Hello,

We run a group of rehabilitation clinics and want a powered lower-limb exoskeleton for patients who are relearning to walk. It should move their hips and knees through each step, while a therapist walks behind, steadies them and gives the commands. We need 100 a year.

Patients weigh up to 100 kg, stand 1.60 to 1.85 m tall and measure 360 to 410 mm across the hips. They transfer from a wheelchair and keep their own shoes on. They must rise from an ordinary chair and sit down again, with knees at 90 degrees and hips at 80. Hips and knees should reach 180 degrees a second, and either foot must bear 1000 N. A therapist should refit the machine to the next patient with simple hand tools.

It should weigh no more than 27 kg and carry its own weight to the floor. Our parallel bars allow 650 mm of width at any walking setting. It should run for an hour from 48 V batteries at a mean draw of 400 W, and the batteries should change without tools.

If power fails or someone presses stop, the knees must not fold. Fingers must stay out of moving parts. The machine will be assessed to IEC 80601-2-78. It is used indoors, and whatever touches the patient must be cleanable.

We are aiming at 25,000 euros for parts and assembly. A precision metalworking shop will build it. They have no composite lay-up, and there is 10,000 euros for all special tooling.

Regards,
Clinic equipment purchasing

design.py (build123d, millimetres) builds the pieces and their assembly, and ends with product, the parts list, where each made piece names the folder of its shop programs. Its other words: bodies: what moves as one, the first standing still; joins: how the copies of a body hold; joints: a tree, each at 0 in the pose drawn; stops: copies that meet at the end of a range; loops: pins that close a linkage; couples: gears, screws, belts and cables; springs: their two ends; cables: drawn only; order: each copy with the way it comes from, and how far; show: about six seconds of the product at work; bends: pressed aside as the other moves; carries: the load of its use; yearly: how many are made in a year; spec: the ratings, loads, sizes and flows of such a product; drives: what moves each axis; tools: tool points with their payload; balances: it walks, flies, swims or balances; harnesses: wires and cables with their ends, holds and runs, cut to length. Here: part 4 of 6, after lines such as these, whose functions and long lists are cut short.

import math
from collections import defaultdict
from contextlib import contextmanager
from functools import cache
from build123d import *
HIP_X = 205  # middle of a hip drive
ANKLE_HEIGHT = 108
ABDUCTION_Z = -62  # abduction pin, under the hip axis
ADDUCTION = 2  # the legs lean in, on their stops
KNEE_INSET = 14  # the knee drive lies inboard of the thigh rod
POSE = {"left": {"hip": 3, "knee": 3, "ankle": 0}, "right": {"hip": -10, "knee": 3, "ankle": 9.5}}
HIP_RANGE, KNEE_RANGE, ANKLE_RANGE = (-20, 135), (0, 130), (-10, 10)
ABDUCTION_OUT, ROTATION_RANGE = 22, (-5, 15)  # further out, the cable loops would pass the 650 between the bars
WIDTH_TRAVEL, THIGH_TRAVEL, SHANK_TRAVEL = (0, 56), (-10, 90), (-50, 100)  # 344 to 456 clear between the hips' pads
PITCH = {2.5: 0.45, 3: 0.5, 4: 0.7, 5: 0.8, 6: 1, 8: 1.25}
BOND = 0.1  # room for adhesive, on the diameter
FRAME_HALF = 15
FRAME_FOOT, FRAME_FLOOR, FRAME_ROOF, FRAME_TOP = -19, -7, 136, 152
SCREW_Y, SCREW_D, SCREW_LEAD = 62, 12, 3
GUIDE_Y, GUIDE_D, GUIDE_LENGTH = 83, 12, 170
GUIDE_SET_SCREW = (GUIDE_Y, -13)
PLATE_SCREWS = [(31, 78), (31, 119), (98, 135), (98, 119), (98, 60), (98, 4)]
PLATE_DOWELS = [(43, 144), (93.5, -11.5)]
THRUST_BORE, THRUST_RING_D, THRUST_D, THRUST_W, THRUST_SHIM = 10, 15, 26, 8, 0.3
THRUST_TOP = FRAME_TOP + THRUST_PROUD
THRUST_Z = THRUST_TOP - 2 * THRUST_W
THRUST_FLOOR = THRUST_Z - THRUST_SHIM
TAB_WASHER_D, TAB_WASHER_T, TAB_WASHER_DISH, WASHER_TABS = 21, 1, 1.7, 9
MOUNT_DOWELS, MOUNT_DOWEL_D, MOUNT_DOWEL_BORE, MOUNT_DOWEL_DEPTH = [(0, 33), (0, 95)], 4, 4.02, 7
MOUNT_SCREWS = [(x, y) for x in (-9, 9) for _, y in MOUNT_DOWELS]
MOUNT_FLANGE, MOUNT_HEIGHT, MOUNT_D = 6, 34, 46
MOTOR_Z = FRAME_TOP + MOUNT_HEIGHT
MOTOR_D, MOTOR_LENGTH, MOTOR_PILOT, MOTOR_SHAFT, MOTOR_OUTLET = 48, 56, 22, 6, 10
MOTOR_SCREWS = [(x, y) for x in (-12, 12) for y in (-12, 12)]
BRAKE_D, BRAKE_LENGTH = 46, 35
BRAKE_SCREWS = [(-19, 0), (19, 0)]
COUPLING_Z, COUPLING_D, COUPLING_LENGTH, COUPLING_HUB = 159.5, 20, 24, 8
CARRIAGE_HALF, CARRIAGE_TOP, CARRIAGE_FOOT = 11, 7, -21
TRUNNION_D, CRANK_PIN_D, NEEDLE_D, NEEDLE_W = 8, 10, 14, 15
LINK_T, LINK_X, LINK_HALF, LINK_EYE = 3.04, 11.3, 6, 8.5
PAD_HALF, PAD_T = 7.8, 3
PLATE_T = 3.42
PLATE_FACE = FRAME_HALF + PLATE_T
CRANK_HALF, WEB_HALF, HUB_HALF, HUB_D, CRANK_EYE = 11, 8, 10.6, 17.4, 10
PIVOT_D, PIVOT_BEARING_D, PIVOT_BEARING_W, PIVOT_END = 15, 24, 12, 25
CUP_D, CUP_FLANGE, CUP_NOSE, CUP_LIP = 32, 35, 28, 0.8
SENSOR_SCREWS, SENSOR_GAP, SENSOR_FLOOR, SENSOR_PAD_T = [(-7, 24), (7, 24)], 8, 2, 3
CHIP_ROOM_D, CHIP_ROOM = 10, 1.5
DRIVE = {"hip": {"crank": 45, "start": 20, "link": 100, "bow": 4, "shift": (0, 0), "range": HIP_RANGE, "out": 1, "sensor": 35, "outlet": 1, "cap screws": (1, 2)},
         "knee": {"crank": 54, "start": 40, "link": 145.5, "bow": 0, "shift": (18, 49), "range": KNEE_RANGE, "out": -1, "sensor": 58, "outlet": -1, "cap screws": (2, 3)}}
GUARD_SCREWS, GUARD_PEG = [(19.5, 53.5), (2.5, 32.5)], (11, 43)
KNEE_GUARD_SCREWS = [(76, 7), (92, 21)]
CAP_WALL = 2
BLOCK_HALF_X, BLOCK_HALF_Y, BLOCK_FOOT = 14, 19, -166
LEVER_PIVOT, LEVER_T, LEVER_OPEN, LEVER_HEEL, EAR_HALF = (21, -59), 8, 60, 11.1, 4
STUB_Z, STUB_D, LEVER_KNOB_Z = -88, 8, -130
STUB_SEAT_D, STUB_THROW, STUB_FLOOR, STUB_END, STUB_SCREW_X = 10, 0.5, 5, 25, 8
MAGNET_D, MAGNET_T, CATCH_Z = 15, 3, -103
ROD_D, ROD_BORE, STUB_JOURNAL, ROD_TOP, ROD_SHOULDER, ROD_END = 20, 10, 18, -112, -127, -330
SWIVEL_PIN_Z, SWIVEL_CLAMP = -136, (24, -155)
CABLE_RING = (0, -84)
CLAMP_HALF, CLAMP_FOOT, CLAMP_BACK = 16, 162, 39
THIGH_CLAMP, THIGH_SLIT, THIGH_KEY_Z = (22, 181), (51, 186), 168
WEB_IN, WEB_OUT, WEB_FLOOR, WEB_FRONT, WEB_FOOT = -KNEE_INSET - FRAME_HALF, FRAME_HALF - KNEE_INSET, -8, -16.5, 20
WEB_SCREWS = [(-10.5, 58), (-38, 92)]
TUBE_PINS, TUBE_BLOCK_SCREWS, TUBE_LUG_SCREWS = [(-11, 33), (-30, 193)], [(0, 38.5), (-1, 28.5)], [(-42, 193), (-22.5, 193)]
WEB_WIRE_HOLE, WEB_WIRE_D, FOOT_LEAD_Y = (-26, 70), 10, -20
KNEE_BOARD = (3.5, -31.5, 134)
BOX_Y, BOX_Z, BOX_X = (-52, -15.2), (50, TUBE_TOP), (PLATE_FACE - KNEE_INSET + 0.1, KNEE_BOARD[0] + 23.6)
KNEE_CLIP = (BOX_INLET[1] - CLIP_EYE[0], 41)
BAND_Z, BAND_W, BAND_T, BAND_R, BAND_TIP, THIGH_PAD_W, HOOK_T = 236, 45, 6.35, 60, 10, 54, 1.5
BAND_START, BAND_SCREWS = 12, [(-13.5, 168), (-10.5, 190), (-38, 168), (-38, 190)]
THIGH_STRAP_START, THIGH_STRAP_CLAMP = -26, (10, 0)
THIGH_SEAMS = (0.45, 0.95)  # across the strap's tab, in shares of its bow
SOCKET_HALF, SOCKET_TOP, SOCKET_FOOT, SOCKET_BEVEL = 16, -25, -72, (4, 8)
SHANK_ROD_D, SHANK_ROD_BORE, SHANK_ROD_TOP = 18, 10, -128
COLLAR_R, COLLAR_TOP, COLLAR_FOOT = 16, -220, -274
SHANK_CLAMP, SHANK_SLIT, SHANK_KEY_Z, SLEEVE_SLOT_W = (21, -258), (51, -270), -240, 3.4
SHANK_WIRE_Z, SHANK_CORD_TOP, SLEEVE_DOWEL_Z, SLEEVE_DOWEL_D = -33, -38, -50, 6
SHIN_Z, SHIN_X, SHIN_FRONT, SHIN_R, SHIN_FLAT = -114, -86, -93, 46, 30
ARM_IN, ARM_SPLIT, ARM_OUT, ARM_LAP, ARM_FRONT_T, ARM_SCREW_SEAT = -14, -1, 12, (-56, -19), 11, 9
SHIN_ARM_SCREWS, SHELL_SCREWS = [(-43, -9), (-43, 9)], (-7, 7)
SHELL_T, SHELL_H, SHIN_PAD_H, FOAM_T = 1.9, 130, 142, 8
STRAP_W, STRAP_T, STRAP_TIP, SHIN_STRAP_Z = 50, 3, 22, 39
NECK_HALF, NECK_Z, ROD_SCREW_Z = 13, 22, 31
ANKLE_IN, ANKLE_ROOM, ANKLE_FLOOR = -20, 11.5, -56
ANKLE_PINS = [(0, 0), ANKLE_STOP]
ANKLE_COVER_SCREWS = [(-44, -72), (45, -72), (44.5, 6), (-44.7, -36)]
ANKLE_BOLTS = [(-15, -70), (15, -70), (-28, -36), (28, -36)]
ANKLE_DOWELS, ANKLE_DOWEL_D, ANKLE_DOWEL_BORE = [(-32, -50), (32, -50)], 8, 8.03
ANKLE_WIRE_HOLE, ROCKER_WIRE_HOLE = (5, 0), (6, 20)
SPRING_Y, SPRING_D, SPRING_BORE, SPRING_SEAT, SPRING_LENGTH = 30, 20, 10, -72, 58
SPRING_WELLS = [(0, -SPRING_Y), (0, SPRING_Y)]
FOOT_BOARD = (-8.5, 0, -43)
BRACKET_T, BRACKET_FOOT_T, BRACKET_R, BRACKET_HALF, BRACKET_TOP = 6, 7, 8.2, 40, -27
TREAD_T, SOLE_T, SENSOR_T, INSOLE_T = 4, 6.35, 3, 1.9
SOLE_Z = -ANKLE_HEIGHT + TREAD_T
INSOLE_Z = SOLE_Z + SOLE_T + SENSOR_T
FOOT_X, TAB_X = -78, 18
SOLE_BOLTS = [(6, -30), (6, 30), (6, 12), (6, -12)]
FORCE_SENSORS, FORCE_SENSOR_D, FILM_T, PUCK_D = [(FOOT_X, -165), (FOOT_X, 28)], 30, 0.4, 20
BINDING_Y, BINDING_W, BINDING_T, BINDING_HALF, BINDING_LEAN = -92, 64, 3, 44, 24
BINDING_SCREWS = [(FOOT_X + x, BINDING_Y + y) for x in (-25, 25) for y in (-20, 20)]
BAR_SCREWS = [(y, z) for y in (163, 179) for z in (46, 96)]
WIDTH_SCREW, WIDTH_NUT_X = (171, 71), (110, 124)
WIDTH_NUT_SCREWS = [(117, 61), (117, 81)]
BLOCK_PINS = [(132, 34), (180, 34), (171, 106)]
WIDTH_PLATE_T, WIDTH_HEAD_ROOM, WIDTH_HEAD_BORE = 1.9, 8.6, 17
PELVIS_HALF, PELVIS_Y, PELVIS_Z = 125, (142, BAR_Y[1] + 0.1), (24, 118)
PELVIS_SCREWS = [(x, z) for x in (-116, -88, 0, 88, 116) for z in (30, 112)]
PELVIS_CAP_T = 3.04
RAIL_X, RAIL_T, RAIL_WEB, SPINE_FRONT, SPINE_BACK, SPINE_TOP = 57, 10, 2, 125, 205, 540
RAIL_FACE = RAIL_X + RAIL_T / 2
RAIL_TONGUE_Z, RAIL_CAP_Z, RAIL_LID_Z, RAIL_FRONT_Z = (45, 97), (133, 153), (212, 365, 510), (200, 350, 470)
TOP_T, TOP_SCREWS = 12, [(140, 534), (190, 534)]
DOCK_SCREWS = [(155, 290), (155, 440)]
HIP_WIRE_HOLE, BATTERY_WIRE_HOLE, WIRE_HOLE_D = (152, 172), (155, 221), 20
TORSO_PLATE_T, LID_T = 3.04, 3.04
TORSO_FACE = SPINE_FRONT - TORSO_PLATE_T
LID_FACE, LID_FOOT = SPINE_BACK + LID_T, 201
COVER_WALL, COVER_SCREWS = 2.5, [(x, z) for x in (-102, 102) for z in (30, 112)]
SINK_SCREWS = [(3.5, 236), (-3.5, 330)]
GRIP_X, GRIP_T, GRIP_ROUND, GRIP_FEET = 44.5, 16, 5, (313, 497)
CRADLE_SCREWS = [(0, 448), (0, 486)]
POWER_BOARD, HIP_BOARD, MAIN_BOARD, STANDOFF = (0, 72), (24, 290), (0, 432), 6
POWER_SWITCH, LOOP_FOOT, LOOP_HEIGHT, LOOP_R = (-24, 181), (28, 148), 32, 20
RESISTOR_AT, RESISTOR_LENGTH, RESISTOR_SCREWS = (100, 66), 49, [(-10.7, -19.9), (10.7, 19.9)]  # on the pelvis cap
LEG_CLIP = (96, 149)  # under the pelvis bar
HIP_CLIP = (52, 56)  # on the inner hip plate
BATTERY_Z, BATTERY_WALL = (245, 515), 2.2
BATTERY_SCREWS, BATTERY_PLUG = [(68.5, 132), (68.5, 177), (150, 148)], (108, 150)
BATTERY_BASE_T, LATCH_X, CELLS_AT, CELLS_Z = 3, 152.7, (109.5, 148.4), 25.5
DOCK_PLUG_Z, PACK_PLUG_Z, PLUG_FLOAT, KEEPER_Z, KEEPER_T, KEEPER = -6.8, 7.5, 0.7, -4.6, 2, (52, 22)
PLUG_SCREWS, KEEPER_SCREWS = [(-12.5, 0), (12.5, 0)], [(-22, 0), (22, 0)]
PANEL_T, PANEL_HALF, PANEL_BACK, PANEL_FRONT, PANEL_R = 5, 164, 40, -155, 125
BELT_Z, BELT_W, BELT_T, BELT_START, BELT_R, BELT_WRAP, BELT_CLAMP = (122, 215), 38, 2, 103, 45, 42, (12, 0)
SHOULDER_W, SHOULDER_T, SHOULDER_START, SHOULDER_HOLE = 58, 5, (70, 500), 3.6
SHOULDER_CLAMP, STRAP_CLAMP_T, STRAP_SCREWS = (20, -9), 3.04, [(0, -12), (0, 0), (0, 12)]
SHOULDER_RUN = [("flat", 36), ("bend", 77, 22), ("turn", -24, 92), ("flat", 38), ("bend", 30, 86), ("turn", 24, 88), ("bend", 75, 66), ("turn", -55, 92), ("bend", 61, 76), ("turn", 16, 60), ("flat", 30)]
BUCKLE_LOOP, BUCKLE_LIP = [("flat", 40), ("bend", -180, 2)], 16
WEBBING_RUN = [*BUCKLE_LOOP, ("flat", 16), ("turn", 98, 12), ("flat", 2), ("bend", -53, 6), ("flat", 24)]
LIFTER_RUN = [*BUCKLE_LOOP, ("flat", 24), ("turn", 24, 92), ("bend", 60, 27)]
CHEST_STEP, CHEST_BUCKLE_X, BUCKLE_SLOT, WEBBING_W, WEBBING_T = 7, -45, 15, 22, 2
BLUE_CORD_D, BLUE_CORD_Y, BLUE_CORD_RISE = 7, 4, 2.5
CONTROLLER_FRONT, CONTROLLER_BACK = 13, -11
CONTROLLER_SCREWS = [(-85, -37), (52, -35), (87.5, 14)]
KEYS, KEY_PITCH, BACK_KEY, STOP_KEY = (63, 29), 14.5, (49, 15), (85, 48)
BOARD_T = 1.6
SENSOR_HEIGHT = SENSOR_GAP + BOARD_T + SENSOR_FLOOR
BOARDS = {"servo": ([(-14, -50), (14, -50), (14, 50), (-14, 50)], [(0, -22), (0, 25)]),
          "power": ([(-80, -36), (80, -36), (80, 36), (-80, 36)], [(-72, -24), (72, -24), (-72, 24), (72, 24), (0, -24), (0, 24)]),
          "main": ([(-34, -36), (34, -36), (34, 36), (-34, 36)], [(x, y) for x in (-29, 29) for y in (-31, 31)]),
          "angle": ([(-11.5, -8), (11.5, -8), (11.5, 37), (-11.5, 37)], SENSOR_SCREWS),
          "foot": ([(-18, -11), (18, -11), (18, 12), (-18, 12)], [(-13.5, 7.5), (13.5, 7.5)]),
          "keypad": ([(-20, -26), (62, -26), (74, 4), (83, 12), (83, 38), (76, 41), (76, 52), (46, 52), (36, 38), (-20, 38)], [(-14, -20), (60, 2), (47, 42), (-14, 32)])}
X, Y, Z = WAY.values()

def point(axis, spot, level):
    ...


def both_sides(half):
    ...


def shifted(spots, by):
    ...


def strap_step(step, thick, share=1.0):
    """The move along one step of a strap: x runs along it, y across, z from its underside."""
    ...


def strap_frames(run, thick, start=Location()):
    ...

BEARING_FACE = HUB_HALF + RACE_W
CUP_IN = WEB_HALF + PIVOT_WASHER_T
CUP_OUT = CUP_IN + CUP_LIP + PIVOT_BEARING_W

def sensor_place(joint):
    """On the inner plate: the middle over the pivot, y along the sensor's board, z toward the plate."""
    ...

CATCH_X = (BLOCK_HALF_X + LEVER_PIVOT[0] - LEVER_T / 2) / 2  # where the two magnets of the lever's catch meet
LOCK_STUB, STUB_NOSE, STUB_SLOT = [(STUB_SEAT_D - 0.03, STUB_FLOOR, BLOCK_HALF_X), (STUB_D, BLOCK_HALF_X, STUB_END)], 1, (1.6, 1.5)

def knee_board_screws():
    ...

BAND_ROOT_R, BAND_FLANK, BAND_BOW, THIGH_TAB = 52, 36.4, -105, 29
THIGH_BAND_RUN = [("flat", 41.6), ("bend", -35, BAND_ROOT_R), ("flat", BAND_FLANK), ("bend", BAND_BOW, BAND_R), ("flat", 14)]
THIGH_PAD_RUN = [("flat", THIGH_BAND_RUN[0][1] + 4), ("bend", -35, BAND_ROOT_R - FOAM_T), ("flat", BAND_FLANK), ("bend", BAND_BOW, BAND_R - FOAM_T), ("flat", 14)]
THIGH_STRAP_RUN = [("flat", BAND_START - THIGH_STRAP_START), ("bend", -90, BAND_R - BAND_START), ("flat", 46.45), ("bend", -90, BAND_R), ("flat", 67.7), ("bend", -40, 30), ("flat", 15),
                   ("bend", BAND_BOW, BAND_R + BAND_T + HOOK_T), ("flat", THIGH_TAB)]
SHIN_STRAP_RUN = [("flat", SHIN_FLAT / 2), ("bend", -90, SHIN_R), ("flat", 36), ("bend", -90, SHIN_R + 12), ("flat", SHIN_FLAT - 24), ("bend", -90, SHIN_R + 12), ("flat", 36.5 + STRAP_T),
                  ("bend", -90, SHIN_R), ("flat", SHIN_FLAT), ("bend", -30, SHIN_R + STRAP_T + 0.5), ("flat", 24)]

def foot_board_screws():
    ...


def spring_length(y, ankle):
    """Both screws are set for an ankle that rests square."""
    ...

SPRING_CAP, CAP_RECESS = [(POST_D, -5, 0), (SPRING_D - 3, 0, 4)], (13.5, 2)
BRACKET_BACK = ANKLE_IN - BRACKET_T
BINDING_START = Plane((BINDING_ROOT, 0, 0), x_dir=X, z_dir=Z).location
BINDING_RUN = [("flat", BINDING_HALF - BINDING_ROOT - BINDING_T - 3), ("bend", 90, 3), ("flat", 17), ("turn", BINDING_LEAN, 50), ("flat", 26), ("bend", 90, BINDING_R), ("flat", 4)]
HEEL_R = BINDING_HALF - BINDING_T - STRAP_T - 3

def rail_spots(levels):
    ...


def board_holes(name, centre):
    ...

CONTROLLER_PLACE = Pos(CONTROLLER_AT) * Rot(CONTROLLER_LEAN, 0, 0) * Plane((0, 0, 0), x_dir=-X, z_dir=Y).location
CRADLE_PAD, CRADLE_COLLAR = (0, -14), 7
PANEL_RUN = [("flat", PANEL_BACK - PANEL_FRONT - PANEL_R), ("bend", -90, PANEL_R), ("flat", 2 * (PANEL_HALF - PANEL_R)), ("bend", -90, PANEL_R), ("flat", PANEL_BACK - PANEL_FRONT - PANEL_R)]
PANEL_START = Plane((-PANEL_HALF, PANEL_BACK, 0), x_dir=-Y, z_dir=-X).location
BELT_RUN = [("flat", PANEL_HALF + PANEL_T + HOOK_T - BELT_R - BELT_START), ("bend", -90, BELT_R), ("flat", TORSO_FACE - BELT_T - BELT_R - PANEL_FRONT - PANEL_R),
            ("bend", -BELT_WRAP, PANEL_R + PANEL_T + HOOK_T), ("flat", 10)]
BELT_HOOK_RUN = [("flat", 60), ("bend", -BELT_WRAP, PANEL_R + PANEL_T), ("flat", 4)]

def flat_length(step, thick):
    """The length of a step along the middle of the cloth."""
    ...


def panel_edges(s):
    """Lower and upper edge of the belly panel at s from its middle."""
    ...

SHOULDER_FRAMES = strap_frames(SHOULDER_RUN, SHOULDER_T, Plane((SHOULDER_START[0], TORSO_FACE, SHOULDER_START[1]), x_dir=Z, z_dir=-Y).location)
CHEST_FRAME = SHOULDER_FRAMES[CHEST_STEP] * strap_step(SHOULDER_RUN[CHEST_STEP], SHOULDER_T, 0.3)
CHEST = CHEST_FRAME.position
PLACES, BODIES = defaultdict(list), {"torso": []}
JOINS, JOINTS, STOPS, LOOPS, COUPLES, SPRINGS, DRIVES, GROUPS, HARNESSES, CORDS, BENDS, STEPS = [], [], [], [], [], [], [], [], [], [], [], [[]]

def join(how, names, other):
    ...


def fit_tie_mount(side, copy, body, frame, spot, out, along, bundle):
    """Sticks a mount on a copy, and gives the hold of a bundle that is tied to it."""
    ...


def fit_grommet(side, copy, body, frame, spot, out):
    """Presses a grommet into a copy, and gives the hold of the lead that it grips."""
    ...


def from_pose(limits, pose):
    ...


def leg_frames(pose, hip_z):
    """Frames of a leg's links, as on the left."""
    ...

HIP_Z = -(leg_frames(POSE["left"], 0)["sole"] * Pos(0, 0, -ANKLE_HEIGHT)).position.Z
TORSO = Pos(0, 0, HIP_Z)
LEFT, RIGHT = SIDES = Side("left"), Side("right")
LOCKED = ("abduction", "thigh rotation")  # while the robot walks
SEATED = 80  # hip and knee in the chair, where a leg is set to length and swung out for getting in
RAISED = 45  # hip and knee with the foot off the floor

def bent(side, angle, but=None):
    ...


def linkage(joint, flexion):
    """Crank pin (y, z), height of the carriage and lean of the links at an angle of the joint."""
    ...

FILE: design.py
def fit_drive(side, joint, pivot, fixed, moving, crank_piece, crank_frame, base=TORSO):
    """Motor, coupling, ball screw, carriage, twin links and crank between two side plates; base is the frame of the block that they are boxed with."""
    drive, angle, name, got = DRIVE[joint], POSE[side.name][joint], joint.title(), {}
    out, module = drive["out"], pivot * Pos(0, *drive["shift"])
    rotor, carriage, links = (f"{joint} {part}" for part in ("rotor", "carriage", "links"))
    pin, height, lean = linkage(joint, angle)
    line, slider, link_frame = module * Pos(0, SCREW_Y, 0), pivot * Pos(0, SCREW_Y + drive["shift"][0], height), pivot * Pos(0, *pin) * Rot(-lean, 0, 0)
    motor = got["motor frame"] = line * Pos(0, 0, MOTOR_Z) * Rot(0, 0, 90 - 90 * drive["outlet"])

    frame = side.put("Drive frame", fixed, module, even="x")
    join("press", side.fix("Plate pin", fixed, module, "X", PLATE_DOWELS, 0, side.sign), frame)
    join("press", side.fix("Dowel 4x12", fixed, module, "Z", MOUNT_DOWELS, FRAME_TOP - MOUNT_DOWEL_DEPTH, 1), frame)
    for piece, z in (("Flexion pad", FRAME_FLOOR), ("Extension pad", FRAME_ROOF - PAD_T)):
        join("glue", side.put(piece, fixed, module, Pos(0, 0, z), X, even="x"), frame)
    with side.group(f"{joint} screw", module, path=[(0, 0, -38), (50, 0, 0)]):
        block = side.put("Carriage", carriage, slider, even="x")
        join("press", side.fix("Guide bush", carriage, slider, "Z", [(0, GUIDE_Y - SCREW_Y)], CARRIAGE_TOP - 1.5, -1), block)
        nut = side.put("Ball nut", carriage, slider, Pos(0, 0, -CARRIAGE_TOP), -Z, 100)
        screw = side.put("Ball screw", rotor, line, along=True)
    side.put("Thrust shim", fixed, line, Pos(0, 0, THRUST_FLOOR), travel=40)  # picked to lift the pair 0.03 to 0.08 over the depth of the motor mount's recess, so that this nips the outer rings
    for z in (THRUST_Z, THRUST_Z + THRUST_W):
        side.put("Thrust bearing outer ring", fixed, line, Pos(0, 0, z), travel=40)
        side.put("Thrust bearing inner ring", rotor, line, Pos(0, 0, z), along=True)
    side.put("Thrust tab washer", rotor, line, Pos(0, 0, THRUST_TOP))
    side.put("Thrust locknut", rotor, line, Pos(0, 0, THRUST_TOP + TAB_WASHER_T))
    with side.group(f"{joint} motor", module):
        stator = got["motor"] = side.put("Motor stator", fixed, motor, even="x")
        shaft = side.put(f"{name} motor rotor", rotor, motor, along=True)
        coupling = side.put("Coupling", rotor, line, Pos(0, 0, COUPLING_Z), -Z)
        side.put("Motor mount", fixed, module, Pos(0, 0, FRAME_TOP), -Z, 40, even="x")
        side.fix("Cap screw M4x14", fixed, motor, "Z", MOTOR_SCREWS, -8, -1)
        if joint == "knee":
            got["brake"] = side.put("Brake body", fixed, motor, Pos(0, 0, MOTOR_LENGTH), even="x")
            join("press", side.put("Brake disc", rotor, motor, Pos(0, 0, MOTOR_LENGTH + 3.1), along=True), shaft)  # the disc floats on a hub that a set screw holds on the shaft
            side.fix("Cap screw M3x40", fixed, motor, "Z", BRAKE_SCREWS, MOTOR_LENGTH + BRAKE_LENGTH, 1)
    join("clamp", [shaft, screw], coupling)  # by the coupling's own two screws, which aren't drawn
    side.fix("Cap screw M4x14", fixed, module, "Z", MOUNT_SCREWS, FRAME_TOP + MOUNT_FLANGE, 1)
    side.put("Guide rod", fixed, module, Pos(0, GUIDE_Y, FRAME_TOP - GUIDE_LENGTH), -Z, 180)  # it stops on the motor mount
    side.fix("Set screw M4x8", fixed, module, "X", [GUIDE_SET_SCREW], GUIDE_D / 2 + 8, 1)

    def fit_link(s):
        with side.group(f"{joint} {'outer' if s == out else 'inner'} link", pivot, X * s):
            copy = side.put(f"{name} link", links, link_frame, Pos(s * (LINK_X + LINK_T / 2), 0, 0), even="x")
            join("press", side.fix("Link bush", links, link_frame, "X", [(0, drive["link"])], s * LINK_X, s), copy)
            if s != out:
                got["crank pin"], = side.fix("Crank pin", links, pivot, "X", [pin], 0, out)
                join("press", copy, got["crank pin"])
        return copy

    def fit_plate(s):
        which = "outer" if s == out else "inner"
        with side.group(f"{joint} {which} plate", pivot, X * s):
            plate = got[which] = side.put(f"{name} {which} plate", fixed, pivot, Pos(s * (FRAME_HALF + PLATE_T / 2), 0, 0), even="x")
            cup, = got[f"{which} cup"] = side.fix("Bearing cup", fixed, pivot, "X", [(0, 0)], 0, s, way=-X * s)
            join("press", [plate, *side.fix("Pivot bearing outer ring", fixed, pivot, "X", [(0, 0)], s * (CUP_IN + CUP_LIP), s)], cup)
            ring = side.fix("Pivot bearing inner ring", moving, pivot, "X", [(0, 0)], s * HUB_HALF, s, along=True)
        side.fix("Button screw M3x10", fixed, module, "X", [p for k, p in enumerate(PLATE_SCREWS) if k not in drive["cap screws"]], s * PLATE_FACE, s)
        return ring

    fit_link(-out)
    with side.group(f"{joint} crank", pivot, X * out):
        crank = got["crank"] = side.put(crank_piece, moving, crank_frame, even="x")
        if joint == "knee":
            got["sleeve"] = side.put("Shank sleeve", moving, crank_frame, way=-Z, travel=60, even="x")  # chilled, into the crank at 100 C, and lined up by a drift through the dowels' holes
            dowels = [copy for s in (-1, 1) for copy in side.fix("Dowel 6x8", moving, crank_frame, "X", [(0, SLEEVE_DOWEL_Z)], s * (SOCKET_HALF - 7), s)]
            join("press", [got["sleeve"], *dowels], crank)
        mouth = 1 if joint == "hip" else -side.sign
        join("press", side.fix("Needle bearing", moving, pivot, "X", [pin], -mouth * NEEDLE_W / 2, mouth), crank)
        for s in (-1, 1):
            side.fix("Pivot washer", moving, pivot, "X", [(0, 0)], s * WEB_HALF, s)
    join("press", fit_link(out), got["crank pin"])  # before the side plates, so that the anvil stands under the pin's inner end
    rings = fit_plate(-out)
    if joint == "hip":
        side.put("Hip guard", fixed, pivot, way=X, travel=40, even="x")
        side.fix("Tapping screw", fixed, pivot, "X", GUARD_SCREWS, -PLATE_FACE, -1)
        with side.group("end block", TORSO, X):
            end_block = side.put("* end block", fixed, TORSO, Pos(HIP_X - FRAME_HALF, 0, 0), X)
            join("press", side.fix("Plate pin", fixed, TORSO, "X", BLOCK_PINS, HIP_X, 1), end_block)
            side.fix("Wave washer M8", fixed, TORSO, "X", [WIDTH_SCREW], HIP_X + PLATE_FACE - WIDTH_HEAD_ROOM, 1)  # its drag keeps the width screw from creeping
    else:
        with side.group("thigh tube", base, X):
            got["tube"] = side.put("* thigh tube", fixed, base)
            join("press", side.fix("Plate pin", fixed, base, "X", TUBE_PINS, -KNEE_INSET, 1), got["tube"])
        side.fix("Button screw M5x12", fixed, base, "X", WEB_SCREWS, WEB_IN - PLATE_T, -1)
    rings += fit_plate(out)
    if joint == "hip":
        side.fix("Tapping screw", fixed, pivot, "X", GUARD_SCREWS, PLATE_FACE, 1)
    else:
        side.fix("Button screw M5x12", fixed, base, "X", TUBE_BLOCK_SCREWS, WEB_OUT + PLATE_T, 1)
        side.fix("Button screw M3x10", fixed, base, "X", TUBE_LUG_SCREWS, WEB_OUT + PLATE_T, 1)
        side.put("Knee guard", fixed, pivot, way=Y - Z, travel=60, even="x")
        for s in (-1, 1):
            side.fix("Tapping screw", fixed, pivot, "X", KNEE_GUARD_SCREWS, s * PLATE_FACE, s)
    for s in (-1, 1):
        side.fix("Pivot washer", moving, pivot, "X", [(0, 0)], s * CUP_OUT, s)
    axle, = side.fix("Pivot shaft", moving, pivot, "X", [(0, 0)], 0, out, way=-X * out, travel=60)
    join("press", [*rings, crank], axle)
    side.fix("Pivot nut", moving, pivot, "X", [(0, 0)], out * BEARING_FACE, out)
    join("glue", side.fix("Pivot cover", fixed, pivot, "X", [(0, 0)], 0, out), *got["outer cup"])  # with silicone, to come off at service
    join("glue", side.fix("Sensor magnet", moving, pivot, "X", [(0, 0)], -out * (PIVOT_END - CHIP_ROOM - 3), -out), axle)
    sensor = pivot * sensor_place(joint)
    side.fix("Spacer", fixed, sensor, "Z", SENSOR_SCREWS, 0, -1)
    got["sensor"] = side.put("Angle board", fixed, sensor, Pos(0, 0, -SENSOR_GAP - BOARD_T), -Z, even="x")
    cap = side.put("Sensor cap", fixed, sensor, way=-Z, even="x")
    side.fix("Countersunk screw M3x16", fixed, sensor, "Z", SENSOR_SCREWS, 0.04 - SENSOR_HEIGHT, -1)
    join("glue", side.put("Sensor pad", fixed, sensor, Pos(0, 0, -SENSOR_HEIGHT), -Z, even="x"), cap)  # self-adhesive, and renewed when the cap is opened
    for s in (-1, 1):
        side.put(f"{name} cap {'left' if s * out * side.sign > 0 else 'right'} half", fixed, module, way=X * s, travel=40, even="x")
        side.fix("Button screw M3x12", fixed, module, "X", [PLATE_SCREWS[k] for k in drive["cap screws"]], s * (PLATE_FACE + CAP_WALL), s)

    run = [linkage(joint, a) for a in range(drive["range"][0], drive["range"][1] + 1)]
    side.joint(joint, "hinge", fixed, moving, pivot, -X, from_pose(drive["range"], angle), after={side.body(name): 0 for name in LOCKED})
    side.joint(carriage, "slide", fixed, carriage, slider, Z, from_pose((FRAME_FLOOR + PAD_T - CARRIAGE_FOOT, FRAME_ROOF - PAD_T - CARRIAGE_TOP), height - drive["shift"][1]))
    side.joint(links, "hinge", carriage, links, slider, -X, from_pose((min(r[2] for r in run) - 1, max(r[2] for r in run) + 1), lean))
    side.joint(rotor, "hinge", fixed, rotor, line, Z * side.sign)
    LOOPS.append({"between": [side.body(links), side.body(moving)], "at": side.at(link_frame), "axis": side.way(pivot, X)})
    COUPLES.append({"follows": side.body(rotor), "drive": side.body(carriage), "ratio": -360 / SCREW_LEAD, "between": [screw, nut], "unit": True})
    # 0.5 N m rated and 1.6 peak at the motor, 3 mm lead, 90 per cent efficient: 940 and 3000 N on a mean lever of 38 mm (hip) and 46 mm (knee).
    # The lever changes with the angle; the peak is least at the ends, 79 N m with the hip drawn back and 96 with the knee straight; bent 90 degrees, the knee gives 145
    DRIVES.append({"joint": side.body(joint), "by": [stator, shaft], "rated": {"hip": 36, "knee": 43}[joint], "peak": {"hip": 115, "knee": 138}[joint], "speed": 180, "brake": joint == "knee"})
    return got

def fit_hip_block(side, f, got):
    crank, block = f["crank"], f["block"]
    join("press", side.fix("Abduction bush", "hip crank", crank, "Y", [(0, ABDUCTION_Z)], 7.5, -1), got["hip"]["crank"])
    with side.group("hip block", block, -Z, 80):
        fork = got["block"] = side.put("* hip block", "hip block", block)
        stub = side.put("Lock stub", "hip block", block, Plane((0, 0, STUB_Z), x_dir=-Z, z_dir=X).location, even="x")
        side.fix("Set screw M5x12", "hip block", block, "Y", [(STUB_SCREW_X, STUB_Z)], STUB_THROW + LOCK_STUB[0][0] / 2 + 12, 1)
        join("press", side.fix("Swivel bush", "hip block", block, "Z", [(0, 0)], ROD_TOP, -1, travel=60), fork)
        join("glue", side.fix("Catch magnet", "hip block", block, "X", [(0, CATCH_Z)], CATCH_X - MAGNET_T, 1), fork)
        side.put("Cable ring", "hip block", block, Plane(point("Y", CABLE_RING, -BLOCK_HALF_Y), x_dir=X, z_dir=-Y).location)
        got["rod"] = side.put("Thigh rod", "thigh rod", block, way=-Z, travel=70)
        pin, = side.fix("Dowel 5x24", "thigh rod", block, "X", [(0, SWIVEL_PIN_Z)], 9.5, -1)
        join("press", pin, got["rod"])
        side.fix("Cap screw M6x20", "hip block", block, "X", [SWIVEL_CLAMP], 7, 1)
    join("press", side.fix("Dowel 10x36", "hip block", block, "Y", [(0, ABDUCTION_Z)], 18, -1), fork)
    hinge = block * Pos(point("Y", LEVER_PIVOT, 0))
    with side.group("lever", block, X, 30):
        lever = side.put("Lock lever", "lock lever", block, way=X)
        join("glue", side.fix("Catch magnet", "lock lever", block, "X", [(0, CATCH_Z)], CATCH_X + BOND + MAGNET_T, -1), lever)
    side.fix("Lever knob", "lock lever", block, "X", [(0, LEVER_KNOB_Z)], LEVER_PIVOT[0] + LEVER_T / 2, 1)
    washer, = side.fix("Wave washer M4", "hip crank", block, "Y", [LEVER_PIVOT], EAR_HALF - 0.5, 1, way=X)
    join("press", side.fix("Dowel 4x26", "hip crank", block, "Y", [LEVER_PIVOT], 13, -1), got["hip"]["crank"])
    side.joint("abduction lock", "hinge", "hip crank", "lock lever", hinge, -Y, (0, LEVER_OPEN), [(lever, fork), (lever, got["hip"]["crank"])], holds_by=[washer, lever])
    side.joint("abduction", "hinge", "hip crank", "hip block", crank * Pos(0, 0, ABDUCTION_Z), -Y, (0, ADDUCTION + ABDUCTION_OUT), [(fork, got["hip"]["crank"])] * 2,
               after=bent(side, SEATED, but="abduction") | {side.body("abduction lock"): LEVER_OPEN}, holds_by=[lever, stub])
    side.joint("thigh rotation", "hinge", "hip block", "thigh rod", block * Pos(0, 0, SWIVEL_PIN_Z), Z, ROTATION_RANGE, [(pin, fork)] * 2, holds_by=[fork, got["rod"]],
               after=bent(side, RAISED, but="thigh rotation"))


def bind_edge(side, body, start, run, thick, steps):
    """The sewn binding round the tab of a strap, over the last steps of its run."""
    frames, half = strap_frames(run, thick, start), STRAP_W / 2 - 1
    line = [frame * strap_step(step, thick, share) for frame, step in list(zip(frames, run))[-steps:-1] for share in ((0, 0.33, 0.67) if step[0] == "bend" else (0,))] + [frames[-1] * Pos(-STRAP_TIP, 0, 0)]
    marks = [*[(frame, -half, X) for frame in line], (frames[-1] * Pos(-1, 0, 0), 0, Y), *[(frame, half, -X) for frame in reversed(line)]]
    CORDS.append({"d": 2.5, "finish": "#55585f fabric", "through": [[side.body(body), side.at(frame, 0, y, thick + 1), side.way(frame, way)] for frame, y, way in marks]})


def cross_seam(side, body, frame, thick):
    CORDS.append({"d": 1.5, "finish": "#55585f fabric", "through": [[side.body(body), side.at(frame, 0, edge * (STRAP_W / 2 - 2), thick + 0.6), side.way(frame, Y)] for edge in (-1, 1)]})


def fit_thigh(side, f, got):
    thigh, plate_face = f["thigh"], -KNEE_INSET - PLATE_FACE
    got["knee"] = fit_drive(side, "knee", f["knee drive"], "thigh", "shank", "Knee crank", f["shank"], thigh)
    got["knee tie"] = fit_tie_mount(side, got["knee"]["outer"], "thigh", thigh, (PLATE_FACE - KNEE_INSET, -15, 32), X, -Z, 3)
    clip = got["knee clip frame"] = thigh * Plane(point("X", KNEE_CLIP, PLATE_FACE - KNEE_INSET), x_dir=Y, z_dir=X).location
    got["knee clip"] = side.put("Cable clip", "thigh", clip)
    side.put("Button screw M3x5", "thigh", clip, Pos(0, 0, 1.5))
    got["knee grommet"] = fit_grommet(side, got["knee"]["crank"], "shank", f["shank"], (SOCKET_HALF, 0, SHANK_WIRE_Z), X)
    got["plate grommet"], = side.fix("Plate grommet", "thigh", thigh, "X", [WEB_WIRE_HOLE], plate_face, -1, travel=12)
    join("press", got["plate grommet"], got["knee"]["inner"])
    got["knee board"] = side.put("Servo board", "thigh", thigh, Plane(KNEE_BOARD, x_dir=Y, z_dir=X).location, even="x")
    side.fix("Standoff M3x20", "thigh", thigh, "X", knee_board_screws(), KNEE_BOARD[0] + BOARD_T, 1)
    band_frame = thigh * Plane((plate_face - BAND_T, BAND_START, BAND_Z), x_dir=-Y, z_dir=X).location
    _, root, _, bow, *_ = strap_frames(THIGH_BAND_RUN, BAND_T, band_frame)
    strap_frame = thigh * Plane((plate_face, THIGH_STRAP_START, BAND_Z), x_dir=Y, z_dir=X).location
    band = got["band"] = side.put("* thigh band", "thigh", band_frame, way=-Z)
    side.fix("Countersunk screw M5x20", "thigh", thigh, "X", BAND_SCREWS, plate_face - BAND_T + 0.05, -1, travel=25)
    join("glue", side.put("Hook tape", "thigh", bow, Pos(-THIGH_TAB, 0, BAND_T), Y, 60), band)
    side.put("Thigh strap", "thigh", strap_frame, in_place="wound")
    fit_strap_clamp(side, strap_frame, THIGH_STRAP_CLAMP, BELT_T - 0.3, "thigh", 5)
    join("glue", side.put("Thigh pad", "thigh", root, Pos(-THIGH_PAD_RUN[0][1], 0, -FOAM_T), -Y, 60), band)  # on hook-and-loop tape, to come off for cleaning
    join("glue", side.put("Band foot pad", "thigh", thigh, Pos(plate_face - BAND_T - FOAM_T / 2, 0, 0), -X, even="x"), band)
    bind_edge(side, "thigh", strap_frame, THIGH_STRAP_RUN, BELT_T, 3)
    for share in THIGH_SEAMS:
        cross_seam(side, "thigh", strap_frames(THIGH_STRAP_RUN, BELT_T, strap_frame)[-3] * strap_step(THIGH_STRAP_RUN[-2], BELT_T, share), BELT_T)


def fit_binding(side, sole, plate):
    """Two flaps open for the shoe; the toothed strap of the inner one runs through the ratchet on the outer one, whose pawl holds it until its lever is lifted."""
    arch, hands = sole * Pos(FOOT_X, BINDING_Y, SOLE_Z + SOLE_T), ["Left", "Right"][::side.sign]
    outer, inner = (side.put(f"{hand} binding flap", "foot", arch, even="x") for hand in hands)
    join("glue", [outer, inner], plate)
    side.fix("Sole spacer", "foot", sole, "Z", BINDING_SCREWS, SOLE_Z + SOLE_T, 1, travel=16)
    side.put("* foot plate", "foot", sole, Pos(0, 0, INSOLE_Z), travel=20)
    side.fix("Button screw M3x10", "foot", sole, "Z", BINDING_SCREWS, INSOLE_Z + INSOLE_T, 1, travel=16)
    # the binding of the flaps' edges
    line = [frame * strap_step(step, BINDING_T, share) for frame, step in list(zip(strap_frames(BINDING_RUN, BINDING_T, BINDING_START), BINDING_RUN))[2:] for share in (0, 0.5)]
    for hand in (-1, 1):
        for edge in (-1, 1):
            marks = [[Vector(hand * v.X, v.Y, v.Z) for v in ((frame * Pos(0, edge * (BINDING_W / 2 - 1), -1)).position, Plane(frame).x_dir)] for frame in line]
            CORDS.append({"d": 2.5, "finish": "#55585f fabric", "through": [[side.body("foot"), side.at(arch, *spot), side.way(arch, way)] for spot, way in marks]})
    bow = strap_frames(BINDING_RUN, BINDING_T, arch * BINDING_START)[5]
    buckle = side.put("Ratchet buckle", "foot", bow * strap_step(BINDING_RUN[5], BINDING_T, 0.45), Pos(0, 0, -STRAP_T) * Rot(180, 0, 0))
    instep = side.put("Instep strap", "foot", bow, Pos(-5, 0, -STRAP_T), in_place="threaded")
    heel = side.put("Heel strap", "foot", arch, Plane((HEEL_R + 3, 20, 47), x_dir=Y, z_dir=X).location, in_place="wound")
    join("sew", [buckle, heel], outer)  # the buckle is held by its own rivet
    join("sew", [instep, heel], inner)


def fit_foot(side, f, got):
    foot, sole, rocker = f["foot"], f["sole"], f["rocker"]
    housing = got["ankle"] = side.put("* ankle housing", "foot", foot)
    axle, stop = side.fix("Dowel 10x35", "foot", foot, "X", ANKLE_PINS, ANKLE_IN, 1)
    join("press", [axle, stop, *side.fix("Dowel 8x14", "foot", foot, "X", ANKLE_DOWELS, BRACKET_BACK + 14, -1)], housing)
    got["foot board"] = side.put("Foot board", "foot", foot, Plane(FOOT_BOARD, x_dir=Y, z_dir=X).location, even="x")
    side.fix("Button screw M3x6", "foot", foot, "X", foot_board_screws(), FOOT_BOARD[0] + BOARD_T, 1)
    side.fix("Spring post", "foot", foot, "Z", SPRING_WELLS, 0, 1, travel=85)
    for x, y in SPRING_WELLS:
        length = spring_length(y, POSE[side.name]["ankle"])
        piece = "Ankle spring" if length == SPRING_LENGTH else "Pressed ankle spring" if length < SPRING_LENGTH else "Eased ankle spring"
        spring = side.put(piece, "foot", foot, Pos(x, y, SPRING_SEAT), travel=85)
        SPRINGS.append({"copy": spring, "from": [side.body("foot"), side.at(foot, x, y, SPRING_SEAT)], "to": [side.body("lower shank"), side.at(foot, x, y, SPRING_SEAT + length)]})
        side.fix("Spring cap", "lower shank", foot, "Z", [(x, y)], SPRING_SEAT + length, 1)
    with side.group("rocker", rocker, X):
        got["rocker"] = side.put("Ankle rocker", "lower shank", rocker, even="x")
        join("press", side.fix("Ankle bush", "lower shank", rocker, "X", [(0, 0)], -10, 1), got["rocker"])
        got["ankle grommet"] = fit_grommet(side, got["rocker"], "lower shank", rocker, (*ROCKER_WIRE_HOLE, -4), -Z)
    tip = SPRING_SEAT + SPRING_LENGTH + CAP_RECESS[1]
    side.fix("Ankle knob", "lower shank", rocker, "Z", SPRING_WELLS[:1], tip, 1)
    side.fix("Set screw M8x25", "lower shank", rocker, "Z", SPRING_WELLS[1:], tip + 25, 1)
    side.put("Ankle cover", "foot", foot, Pos(ANKLE_ROOM + PLATE_T / 2, 0, 0), X, even="x")
    side.fix("Button screw M3x10", "foot", foot, "X", ANKLE_COVER_SCREWS, ANKLE_ROOM + PLATE_T, 1)
    with side.group("sole", foot, -X, 80):
        plate = got["sole"] = side.put("* sole plate", "foot", sole, Pos(0, 0, SOLE_Z))
        side.put("Heel bracket", "foot", foot)
        side.fix("Button screw M5x20", "foot", sole, "Z", SOLE_BOLTS, SOLE_Z, -1)
        side.fix("Locknut M5", "foot", sole, "Z", SOLE_BOLTS, SOLE_Z + SOLE_T + BRACKET_FOOT_T, 1)
        got["sensors"] = side.put("Force sensor", "foot", sole, [Pos(*spot, SOLE_Z + SOLE_T) * Rot(0, 0, 180 * k) for k, spot in enumerate(FORCE_SENSORS)], even="x")
        for puck, sensor in zip(side.fix("Sensor puck", "foot", sole, "Z", FORCE_SENSORS, SOLE_Z + SOLE_T + FILM_T, 1), got["sensors"]):
            join("glue", puck, sensor)
        got["mat"] = side.put("* sensor mat", "foot", sole, Pos(0, 0, SOLE_Z + SOLE_T))
        join("glue", [*got["sensors"], got["mat"], side.put("* tread", "foot", sole, Pos(0, 0, -ANKLE_HEIGHT), -Z)], plate)
    side.fix("Button screw M6x14", "foot", foot, "X", ANKLE_BOLTS, BRACKET_BACK, -1)
    fit_binding(side, sole, plate)
    side.joint("ankle", "hinge", "lower shank", "foot", rocker, -X, from_pose(ANKLE_RANGE, POSE[side.name]["ankle"]), [(got["rocker"], stop)] * 2, after=bent(side, RAISED))


def fit_shank(side, f, got):
    shank, sleeve = f["shank"], got["knee"]["sleeve"]
    cuff = shank * Pos(0, 0, SHIN_Z)
    mount = side.put("Shin mount", "shank", cuff, way=-Z, travel=200, even="z")
    side.fix("Button screw M5x6", "shank", cuff, "X", [(0, 0)], -COLLAR_R, -1)  # its tip stands in the sleeve, clocks the mount and backs up its bond
    side.put("* shin arm", "shank", cuff, way=-Y, travel=40)
    side.fix("Button screw M6x20", "shank", cuff, "X", SHIN_ARM_SCREWS, ARM_SCREW_SEAT, 1)
    shell = got["shell"] = side.put("Shin shell", "shank", cuff, Pos(SHIN_X, SHIN_FRONT + SHELL_T, 0), -Z, 140, even="x")
    side.fix("Button screw M4x12", "shank", cuff, "Y", [(SHIN_X + x, 0) for x in SHELL_SCREWS], SHIN_FRONT + SHELL_T, 1)
    join("glue", side.put("Shin pad", "shank", cuff, Pos(SHIN_X, SHIN_FRONT + SHELL_T + FOAM_T, 0), Y, 70, even="x"), shell)  # on hook-and-loop tape
    # one end of each shin strap is bonded, the other closes with hook and loop
    starts = [Plane((SHIN_X, SHIN_FRONT, z), x_dir=X, z_dir=-Y).location for z in (-SHIN_STRAP_Z, SHIN_STRAP_Z)]
    join("glue", side.put("Shin strap", "shank", cuff, starts, in_place="wound"), shell)
    for start in starts:
        bind_edge(side, "shank", cuff * start, SHIN_STRAP_RUN, STRAP_T, 4)
        cross_seam(side, "shank", strap_frames(SHIN_STRAP_RUN, STRAP_T, cuff * start)[-3], STRAP_T)
    clamp = side.put("* shank clamp", "shank", shank, way=-Z, travel=70)
    with side.group("shank rod", shank, -Z, 250):
        rod = side.put("Shank rod", "lower shank", shank)
        got["cord plug"] = side.put("Shank cord plug", "lower shank", shank, Pos(0, 0, SHANK_ROD_TOP))
        got["cord"] = side.put("Shank cord", "shank", shank, Pos(0, 0, SHANK_ROD_TOP + 3), along=True)
    key, = side.fix("Set screw M5x10", "shank", shank, "X", [(0, SHANK_KEY_Z)], -COLLAR_R - 0.5, -1)  # its tip runs in the keyway and clamps nothing; threadlocker holds it
    side.fix("Button screw M5x16", "shank", shank, "X", [SHANK_CLAMP], 7, 1)
    with side.group("foot", shank, -Z):
        fit_foot(side, f, got)
    for s in (-1, 1):
        side.fix("Button screw M5x8", "lower shank", f["rocker"], "X", [(0, ROD_SCREW_Z)], s * NECK_HALF, s, travel=20)
    join("press", got["cord plug"], rod)
    join("glue", mount, sleeve)  # it carries only the cuff's own load: 3 MPa
    join("clamp", sleeve, clamp)
    SPRINGS.append({"copy": got["cord"], "from": [side.body("shank"), side.at(shank, 0, 0, SHANK_CORD_TOP)], "to": [side.body("lower shank"), side.at(shank, 0, 0, SHANK_ROD_TOP + 3)]})
    side.joint("shank length", "slide", "shank", "lower shank", shank * Pos(0, 0, SHANK_KEY_Z), -Z, SHANK_TRAVEL, [(key, rod)] * 2, holds_by=[sleeve, rod], after=bent(side, SEATED))


def fit_leg(side, got):
    f = got["frames"] = leg_frames(POSE[side.name], HIP_Z)
    face = HIP_X + PLATE_FACE
    with side.group("leg", TORSO, X, 300):
        got["hip"] = fit_drive(side, "hip", f["hip drive"], "hip", "hip crank", "* hip crank", f["crank"])
        clip = got["hip clip frame"] = f["hip drive"] * Plane(point("X", HIP_CLIP, -PLATE_FACE), x_dir=Z, z_dir=-X).location
        got["hip clip"] = side.put("Cable clip", "hip", clip)
        side.put("Button screw M3x5", "hip", clip, Pos(0, 0, 1.5))
        got["hip tie"] = fit_tie_mount(side, got["hip"]["inner"], "hip", f["hip"], (-PLATE_FACE, 75, 17), -X, Y, 2.6)
        fit_hip_block(side, f, got)
        with side.group("thigh", f["thigh"], -Z, 300):
            fit_thigh(side, f, got)
            fit_shank(side, f, got)
        key, = side.fix("Button screw M5x8", "thigh", f["thigh"], "X", [(0, THIGH_KEY_Z)], -CLAMP_HALF, -1)  # its head seats on the tube, and its tip runs in the keyway
        side.fix("Cap screw M6x25", "thigh", f["thigh"], "X", [THIGH_CLAMP], 9.5, 1)
    screw, = side.fix("Cap screw M8x160", "width screw", TORSO, "X", [WIDTH_SCREW], face - 8.05, 1, travel=160)
    got["width plate"] = side.put("Width plate", "hip", TORSO, Pos(face + WIDTH_PLATE_T / 2, 0, 0), X, even="x")
    side.fix("Button screw M6x50", "hip", TORSO, "X", BAR_SCREWS, face + WIDTH_PLATE_T, 1)
    got["box"] = side.put("* thigh box", "thigh", f["thigh"], way=X)
    side.fix("Button screw M3x6", "thigh", f["thigh"], "X", knee_board_screws(), BOX_X[1], 1)
    side.joint("thigh length", "slide", "thigh rod", "thigh", f["thigh"] * Pos(0, 0, THIGH_KEY_Z), -Z, THIGH_TRAVEL, [(key, got["rod"])] * 2, holds_by=[got["knee"]["tube"], got["rod"]], after=bent(side, SEATED))
    axis = TORSO * Pos(WIDTH_NUT_X[0], *WIDTH_SCREW)
    side.joint("hip width", "slide", "torso", "hip", axis, X, WIDTH_TRAVEL, [(got["slide"], got["width nut"])] * 2)
    side.joint("width screw", "hinge", "hip", "width screw", TORSO * Pos(HIP_X, *WIDTH_SCREW), X * side.sign)
    COUPLES.append({"follows": side.body("width screw"), "drive": side.body("hip width"), "ratio": 360 / PITCH[8], "between": [screw, got["width nut"]]})


def fit_board(side, piece, name, face, centre, out):
    """A board on standoffs, on a plate across the back."""
    holes = board_holes(name, centre)
    side.fix("Standoff M3x6", "torso", TORSO, "Y", holes, face, out, travel=12)
    copy = side.put(piece, "torso", TORSO, Plane(point("Y", centre, face + out * STANDOFF), x_dir=-X * out, z_dir=Y * out).location, even="x")
    side.fix("Button screw M3x6", "torso", TORSO, "Y", holes, face + out * (STANDOFF + BOARD_T), out)
    return copy


def fit_torso(got):
    put, fix = (lambda piece, *a, **k: LEFT.put(piece, "torso", TORSO, *a, **k)), (lambda piece, *a, **k: LEFT.fix(piece, "torso", TORSO, *a, **k))
    cap_face = PELVIS_Y[1] + PELVIS_CAP_T
    put("Pelvis bar")
    for side in SIDES:
        mine = got[side.name]
        mine["width nut"] = side.put("Width nut", "torso", TORSO * Pos(sum(WIDTH_NUT_X) / 2, 0, 0), way=Y, travel=40, even="x")
        side.fix("Cap screw M4x20", "torso", TORSO, "Y", WIDTH_NUT_SCREWS, PELVIS_Y[0], -1)
        mine["slide"] = side.put("Hip slide", "hip", TORSO * Pos(0, WIDTH_SCREW[0], 0), way=Y, travel=40)
        mine["clip frame"] = TORSO * Plane(point("Z", LEG_CLIP, PELVIS_Z[0]), x_dir=Y, z_dir=-Z).location
        mine["clip"] = side.put("Cable clip", "torso", mine["clip frame"])
        side.put("Button screw M3x8", "torso", mine["clip frame"], Pos(0, 0, 1.5))
    put("Pelvis cap", Pos(0, PELVIS_Y[1], 0), Y)
    fix("Button screw M5x12", "Y", PELVIS_SCREWS, cap_face, 1)
    for side in SIDES:
        rail = side.put("Spine rail", "torso", TORSO, Pos(RAIL_X, 0, 0), -Y, 80, even="x")
        got[side.name]["rail tie"] = fit_tie_mount(side, rail, "torso", TORSO, (RAIL_FACE - RAIL_T, 178, 186), -X, (0, 0.55, -0.83), 7.4)
        got[side.name]["motor tie"] = fit_tie_mount(side, rail, "torso", TORSO, (RAIL_FACE - RAIL_T, SPINE_FRONT + 7.5, 250), -X, Z, 7.5)
        got[side.name]["rail grommet"], = side.fix("Rail grommet", "torso", TORSO, "X", [HIP_WIRE_HOLE], RAIL_FACE, 1, travel=15)
        join("press", got[side.name]["rail grommet"], rail)
    got["switch tie"] = fit_tie_mount(RIGHT, rail, "torso", TORSO, (RAIL_X - RAIL_WEB / 2, 172, 465), -X, Z, 3)
    fix("Button screw M5x12", "Y", rail_spots(RAIL_CAP_Z), cap_face, 1)
    with LEFT.group("spine top", TORSO):
        top = put("Spine top")
        got["switch"] = put("Power switch", Pos(*POWER_SWITCH, SPINE_TOP))
        join("glue", put("Strap loop", Pos(0, LOOP_FOOT[1], SPINE_TOP)), top)
    for side in SIDES:
        side.fix("Button screw M3x16", "torso", TORSO, "X", TOP_SCREWS, RAIL_FACE, 1)
    with LEFT.group("lid", TORSO, Y, 80):
        got["lid"] = put("Back lid", Pos(0, SPINE_BACK, 0))
        put("Heat sink", Pos(0, LID_FACE, 0), Y)
        fix("Button screw M3x8", "Y", SINK_SCREWS, SPINE_BACK, -1)
        put("Therapist grip", [Pos(x, LID_FACE, 0) for x in (-GRIP_X, GRIP_X)], Y)
        fix("Button screw M6x16", "Y", both_sides([(GRIP_X, z) for z in GRIP_FEET]), SPINE_BACK, -1)
        cradle = put("Cradle", way=Y)
        fix("Tapping screw", "Y", CRADLE_SCREWS, SPINE_BACK, -1)
        got["cradle magnet"] = put("Dock magnet", CONTROLLER_PLACE * Pos(*CRADLE_PAD, CONTROLLER_BACK))
        join("glue", got["cradle magnet"], cradle)
        got["lid ties"] = [fit_tie_mount(LEFT, got["lid"], "torso", TORSO, (0, SPINE_BACK, z), -Y, Z, 5) for z in (215, 295)]
        got["main"] = fit_board(LEFT, "Main board", "main", SPINE_BACK, MAIN_BOARD, -1)
        for side in SIDES:
            got[side.name]["hip board"] = fit_board(side, "Servo board", "servo", SPINE_BACK, HIP_BOARD, -1)
    fix("Button screw M4x10", "Y", rail_spots(RAIL_LID_Z), LID_FACE, 1, travel=25)
    got["resistor"] = put("Brake resistor", Pos(point("Y", RESISTOR_AT, cap_face)), Y)
    fix("Button screw M3x5", "Y", shifted(RESISTOR_SCREWS, RESISTOR_AT), cap_face + 2, 1)
    got["power"] = fit_board(LEFT, "Power board", "power", cap_face, POWER_BOARD, 1)
    for side in SIDES:
        mine = got[side.name]
        with side.group("dock", TORSO, X, 30):
            mine["dock plug"] = side.put("Battery connector", "torso", TORSO, Pos(*BATTERY_PLUG, BATTERY_Z[0] + DOCK_PLUG_Z))  # its cable is soldered on first
            mine["dock"] = side.put("* battery dock", "torso", TORSO, way=-Z, travel=230)
            side.put("Connector keeper", "torso", TORSO, Pos(*BATTERY_PLUG, BATTERY_Z[0] + KEEPER_Z))
            side.fix("Tapping screw", "torso", TORSO, "Z", shifted(KEEPER_SCREWS, BATTERY_PLUG), BATTERY_Z[0] + KEEPER_Z + KEEPER_T, 1)
        side.fix("Button screw M4x12", "torso", TORSO, "X", DOCK_SCREWS, RAIL_FACE + 3, 1)
        fit_leg(side, mine)
    fit_controller(got)
    put("Pelvis cover", way=Y, travel=120)
    fix("Button screw M4x14", "Y", COVER_SCREWS, cap_face + 3, 1)
    plate = put("Torso plate", Pos(0, SPINE_FRONT, 0), -Y)
    fix("Button screw M4x10", "Y", rail_spots(RAIL_FRONT_Z), TORSO_FACE, -1)
    fix("Button screw M5x30", "Y", rail_spots(RAIL_TONGUE_Z), TORSO_FACE, -1)
    join("glue", put("Back pad", Pos(0, TORSO_FACE, 0), -Y), plate)  # on hook-and-loop tape; it peels off to reach the plate's screws
    for side in SIDES:
        fit_battery(side, got[side.name])


def fit_battery(side, got):
    z = BATTERY_Z[0]
    with side.group("battery", TORSO, Z, 300):
        got["pack plug"] = side.put("Pack connector", "torso", TORSO, Pos(*BATTERY_PLUG, z + PACK_PLUG_Z))
        base = side.put("* battery base", "torso", TORSO)
        side.fix("Tapping screw", "torso", TORSO, "Z", shifted(PLUG_SCREWS, BATTERY_PLUG), z + PACK_PLUG_Z, -1)
        got["cells"] = side.put("Cell block", "torso", TORSO, Pos(*CELLS_AT, z + CELLS_Z))
        case = side.put("* battery case", "torso", TORSO, travel=280)
        side.fix("Tapping screw", "torso", TORSO, "Z", BATTERY_SCREWS, z, -1)
    join("glue", got["cells"], base)
    join("snap", case, got["dock"])  # a finger bends the latch back to lift the battery out


def fit_controller(got):
    frame = TORSO * CONTROLLER_PLACE
    put = lambda piece, *a, **k: LEFT.put(piece, "torso", frame, *a, **k)
    with LEFT.group("controller", frame):
        back = put("Controller back")
        magnet = put("Dock magnet", Pos(*CRADLE_PAD, CONTROLLER_BACK + 3), -Z)
        got["keypad"] = put("Keypad board", Pos(0, 0, -0.6))
        LEFT.fix("Tapping screw", "torso", frame, "Z", BOARDS["keypad"][1], 1, 1)
        join("glue", put("Keypad", Pos(0, 0, 1)), got["keypad"])
        got["cord"] = LEFT.put("Coiled cord", "torso", TORSO, in_place="threaded")
        with LEFT.group("controller front", frame):
            front = put("Controller front")
            got["display"] = put("Display", Pos(0, 0, CONTROLLER_FRONT - 2), -Z)
            got["stop"] = put("Stop button", Pos(*STOP_KEY, CONTROLLER_FRONT))
            put("Button nut", Pos(*STOP_KEY, CONTROLLER_FRONT - 4), -Z)
        LEFT.fix("Tapping screw", "torso", frame, "Z", CONTROLLER_SCREWS, -2.5, -1, travel=22)
    join("glue", magnet, back)
    join("glue", got["display"], front)
    join("magnet", magnet, got["cradle magnet"])
    join("snap", [back, got["lid"]], got["cord"])


def fit_strap_clamp(side, frame, spot, squeezed, body="torso", thread_length=TORSO_PLATE_T):
    place = frame * Pos(*spot, squeezed)
    side.put("Strap clamp", body, place, travel=12)
    side.fix(f"Button screw M3x{round(thread_length + squeezed + STRAP_CLAMP_T)}", body, place, "Z", STRAP_SCREWS, STRAP_CLAMP_T, 1, travel=12)


def fit_buckled_strap(side, buckle_piece, strap_piece, bar, shoulder):
    """Sews a buckle on a shoulder strap, and threads webbing round its bar; the lip nips the tail under load, and lets it run when lifted."""
    buckle = side.put(buckle_piece, "torso", bar, Rot(180, 0, 0))
    webbing = side.put(strap_piece, "torso", bar, Pos(0, 0, -WEBBING_T) * strap_frames(BUCKLE_LOOP, WEBBING_T)[-1].inverse(), in_place="threaded")
    join("sew", buckle, shoulder)
    return webbing

def fit_harness():
    """For getting in, the belly straps are peeled off the panel and the side and chest buckles are opened; the panel then comes right away."""
    flipped = Rot(180, 0, 0)
    webbing, shoulders = [], []
    for side in SIDES:
        start = TORSO * SHOULDER_FRAMES[0]
        shoulders.append(side.put("* shoulder strap", "torso", start))
        fit_strap_clamp(side, start, SHOULDER_CLAMP, SHOULDER_T - 1.2)
        webbing.append(fit_buckled_strap(side, "Side buckle", "* side strap", TORSO * SHOULDER_FRAMES[-1] * Pos(-WEBBING_RUN[2][1], 0, 0), shoulders[-1]))
        join("sew", fit_buckled_strap(side, "Ladder buckle", "* lifter strap", TORSO * SHOULDER_FRAMES[3] * Pos(LIFTER_RUN[2][1], 0, 0) * Rot(0, 0, 180), shoulders[-1]), shoulders[-1])
        # the blue cord along the shoulder strap, and the binding of its two edges
        line = [TORSO * frame * strap_step(step, SHOULDER_T, share) for frame, step in list(zip(SHOULDER_FRAMES, SHOULDER_RUN))[5:10] for share in (0, 0.5)]
        CORDS.append({"d": BLUE_CORD_D, "finish": "#1592d6 plastic", "through": [["torso", side.at(frame, 0, BLUE_CORD_Y, -BLUE_CORD_RISE), side.way(frame, X)] for frame in line]})
        for edge in (-1, 1):
            CORDS.append({"d": 2.5, "finish": "#55585f fabric", "through": [["torso", side.at(frame, 0, edge * (SHOULDER_W / 2 - 1), -1), side.way(frame, X)] for frame in line]})
        for z in BELT_Z:
            frame = TORSO * Plane((BELT_START, TORSO_FACE - BELT_T, z), x_dir=X, z_dir=Y).location
            *_, wrap, _, tip = strap_frames(BELT_RUN, BELT_T, frame)
            belt = side.put("Belly strap", "torso", frame, in_place="wound")
            fit_strap_clamp(side, frame * Pos(0, 0, BELT_T) * flipped, BELT_CLAMP, BELT_T - 0.3)
            join("sew", side.put("Belt hook tape", "torso", wrap, Pos(-BELT_HOOK_RUN[0][1], 0, -HOOK_T), in_place="wound"), belt)
            join("sew", side.put("D-ring", "torso", tip, Pos(-6, 0, BELT_T)), belt)
    panel = LEFT.put("Belly panel", "torso", TORSO, in_place="wound")
    join("sew", webbing, panel)
    BENDS.extend([panel, COPIES[side.name]["band"]] for side in SIDES)  # as the wearer sits, thighs and bands fold its cloth hem up
    # the piping along the panel's two edges
    lengths = [flat_length(step, PANEL_T) for step in PANEL_RUN]
    marks = [(TORSO * frame * strap_step(step, PANEL_T, share), sum(lengths[:k]) + share * lengths[k] - sum(lengths) / 2)
             for k, (frame, step) in enumerate(zip(strap_frames(PANEL_RUN, PANEL_T, PANEL_START), PANEL_RUN)) for share in (0.1, 0.3, 0.5, 0.7, 0.9)]
    for edge in (0, 1):
        CORDS.append({"d": 4, "finish": "#55585f fabric", "through": [["torso", LEFT.at(frame, 0, panel_edges(s)[edge], PANEL_T + 1.5), LEFT.way(frame, (2, panel_edges(s + 1)[edge] - panel_edges(s - 1)[edge], 0))]
                                                                      for frame, s in marks]})
    chest = TORSO * Plane((0, CHEST.Y, CHEST.Z), x_dir=X, z_dir=-Y).location
    halves = [LEFT.put(f"{length} chest strap", "torso", chest) for length in ("Long", "Short")]
    buckle = LEFT.put("Chest buckle", "torso", chest, Pos(CHEST_BUCKLE_X, 0, WEBBING_T))
    for side, half, shoulder in zip(SIDES, halves, shoulders):
        slider = side.put("Chest slider", "torso", TORSO * CHEST_FRAME, Pos(0, BLUE_CORD_Y, 0) * flipped, even="x")
        join("sew", [shoulder, buckle, slider], half)
    join("sew", LEFT.put("Strap tail", "torso", chest, Pos(-6, 10, WEBBING_T) * Rot(0, 0, -90)), halves[0])  # the long strap's own loose end


COPIES = {"left": {}, "right": {}}
fit_torso(COPIES)
fit_harness()


# Rails: +48V_L and +48V_R, each from its own 48 V battery through a 15 A fuse and a soft-starting MOSFET switch: 13 A, to the hip and knee drive of that side.
#   +48V_LOGIC, from either battery through a 2 A fuse and the power switch; from it +12V and +12V_R, 0.5 A each (drives' logic, stop loop), and +5V 0.5 A (computer, controller).
#   The computer reads each battery behind its fuse (SENSE_L, SENSE_R), and each servo board reads its rail.
#   Braking charges the batteries. If one refuses, its rail rises to 58 V, and the power board's chopper feeds the brake resistor: 220 W, for the two seconds of sitting down.
# Each motor (6.3 A, 20 A peak), its encoder with the three Hall sensors, and its joint's angle board: sockets J2, J3 and J5 of that joint's servo board (15 A, 30 A peak).
#   The hip boards lie in the spine, on the hip supply cables; the knee boards lie in the thigh boxes, on the leg cables.
# CAN: a twisted pair from knee to knee, ended there by the 120 ohms that solder jumper JP1 connects; hip boards (JP1 open) and computer hang on stubs of 0.35 m at most.
# Knee brakes (0.15 A): J4 of the knee boards, behind a 0.5 A fuse and two switches in series, one of the drive and one of ENABLE.
# Toe and heel sensors: foot board, ankle lead, shank cord, knee lead, J6 of the knee boards.
# The ankle and knee leads are the straight tails of the shank cord, and the two cord leads those of the coiled cord; the cores run through unbroken
# Stop button: +12V runs through the coiled cord, the button and the computer's own switch, and comes back as ENABLE. The keypad reads the button's second pole.
#   Without ENABLE the knee brakes close at once, in about 20 ms. The drives hold the joints meanwhile, and lose their torque after 0.25 to 0.8 s; then both rails are switched off.
#   A latch keeps it so until a new start is given. There is no fan.

COLOURS = ["red", "black", "white", "yellow", "blue", "green", "orange", "violet"]
CAN = ("CANH", "CANL")
FINE = "AWG28 PTFE"  # JST GH contacts take insulation of 0.76 to 1.0


def on(copy, *spot):
    """A point given in a copy's own frame."""
    piece, _, count = copy.rpartition("-")
    return list((PLACES[piece][int(count) - 1] * Pos(*spot)).position)


def plug(copy, reference, **more):
    return {"board": copy, "ref": reference, **more}


def lead(side, copy, frame, spot, out, by="lead", pitch=0.8, row=X):
    return {"on": copy, "by": by, "at": side.at(frame, *spot), "out": side.way(frame, out), "row": side.way(frame, row), "pitch": pitch}


def hold(side, frame, spot, along, **by):
    return {**by, "at": side.at(frame, *spot), "along": side.way(frame, along)}


def led(side, frame, *spots):
    return [side.at(frame, *spot) for spot in spots]


def wires(nets, start, end, size, amps=0.1, first=(1, 1)):
    return [[net, f"{start}.{first[0] + k}", f"{end}.{first[1] + k}", f"{size} {COLOURS[k]}", amps] for k, net in enumerate(nets)]


def cable(kind, d, start, end, pins):
    """pins: {net: (its pin at the start, at the end)}"""
    return {"kind": kind, "d": d, "from": start, "to": end, "cores": [[net, str(a), str(b), colour, 0.1] for (net, (a, b)), colour in zip(pins.items(), COLOURS[2 * (len(pins) == 2):])]}
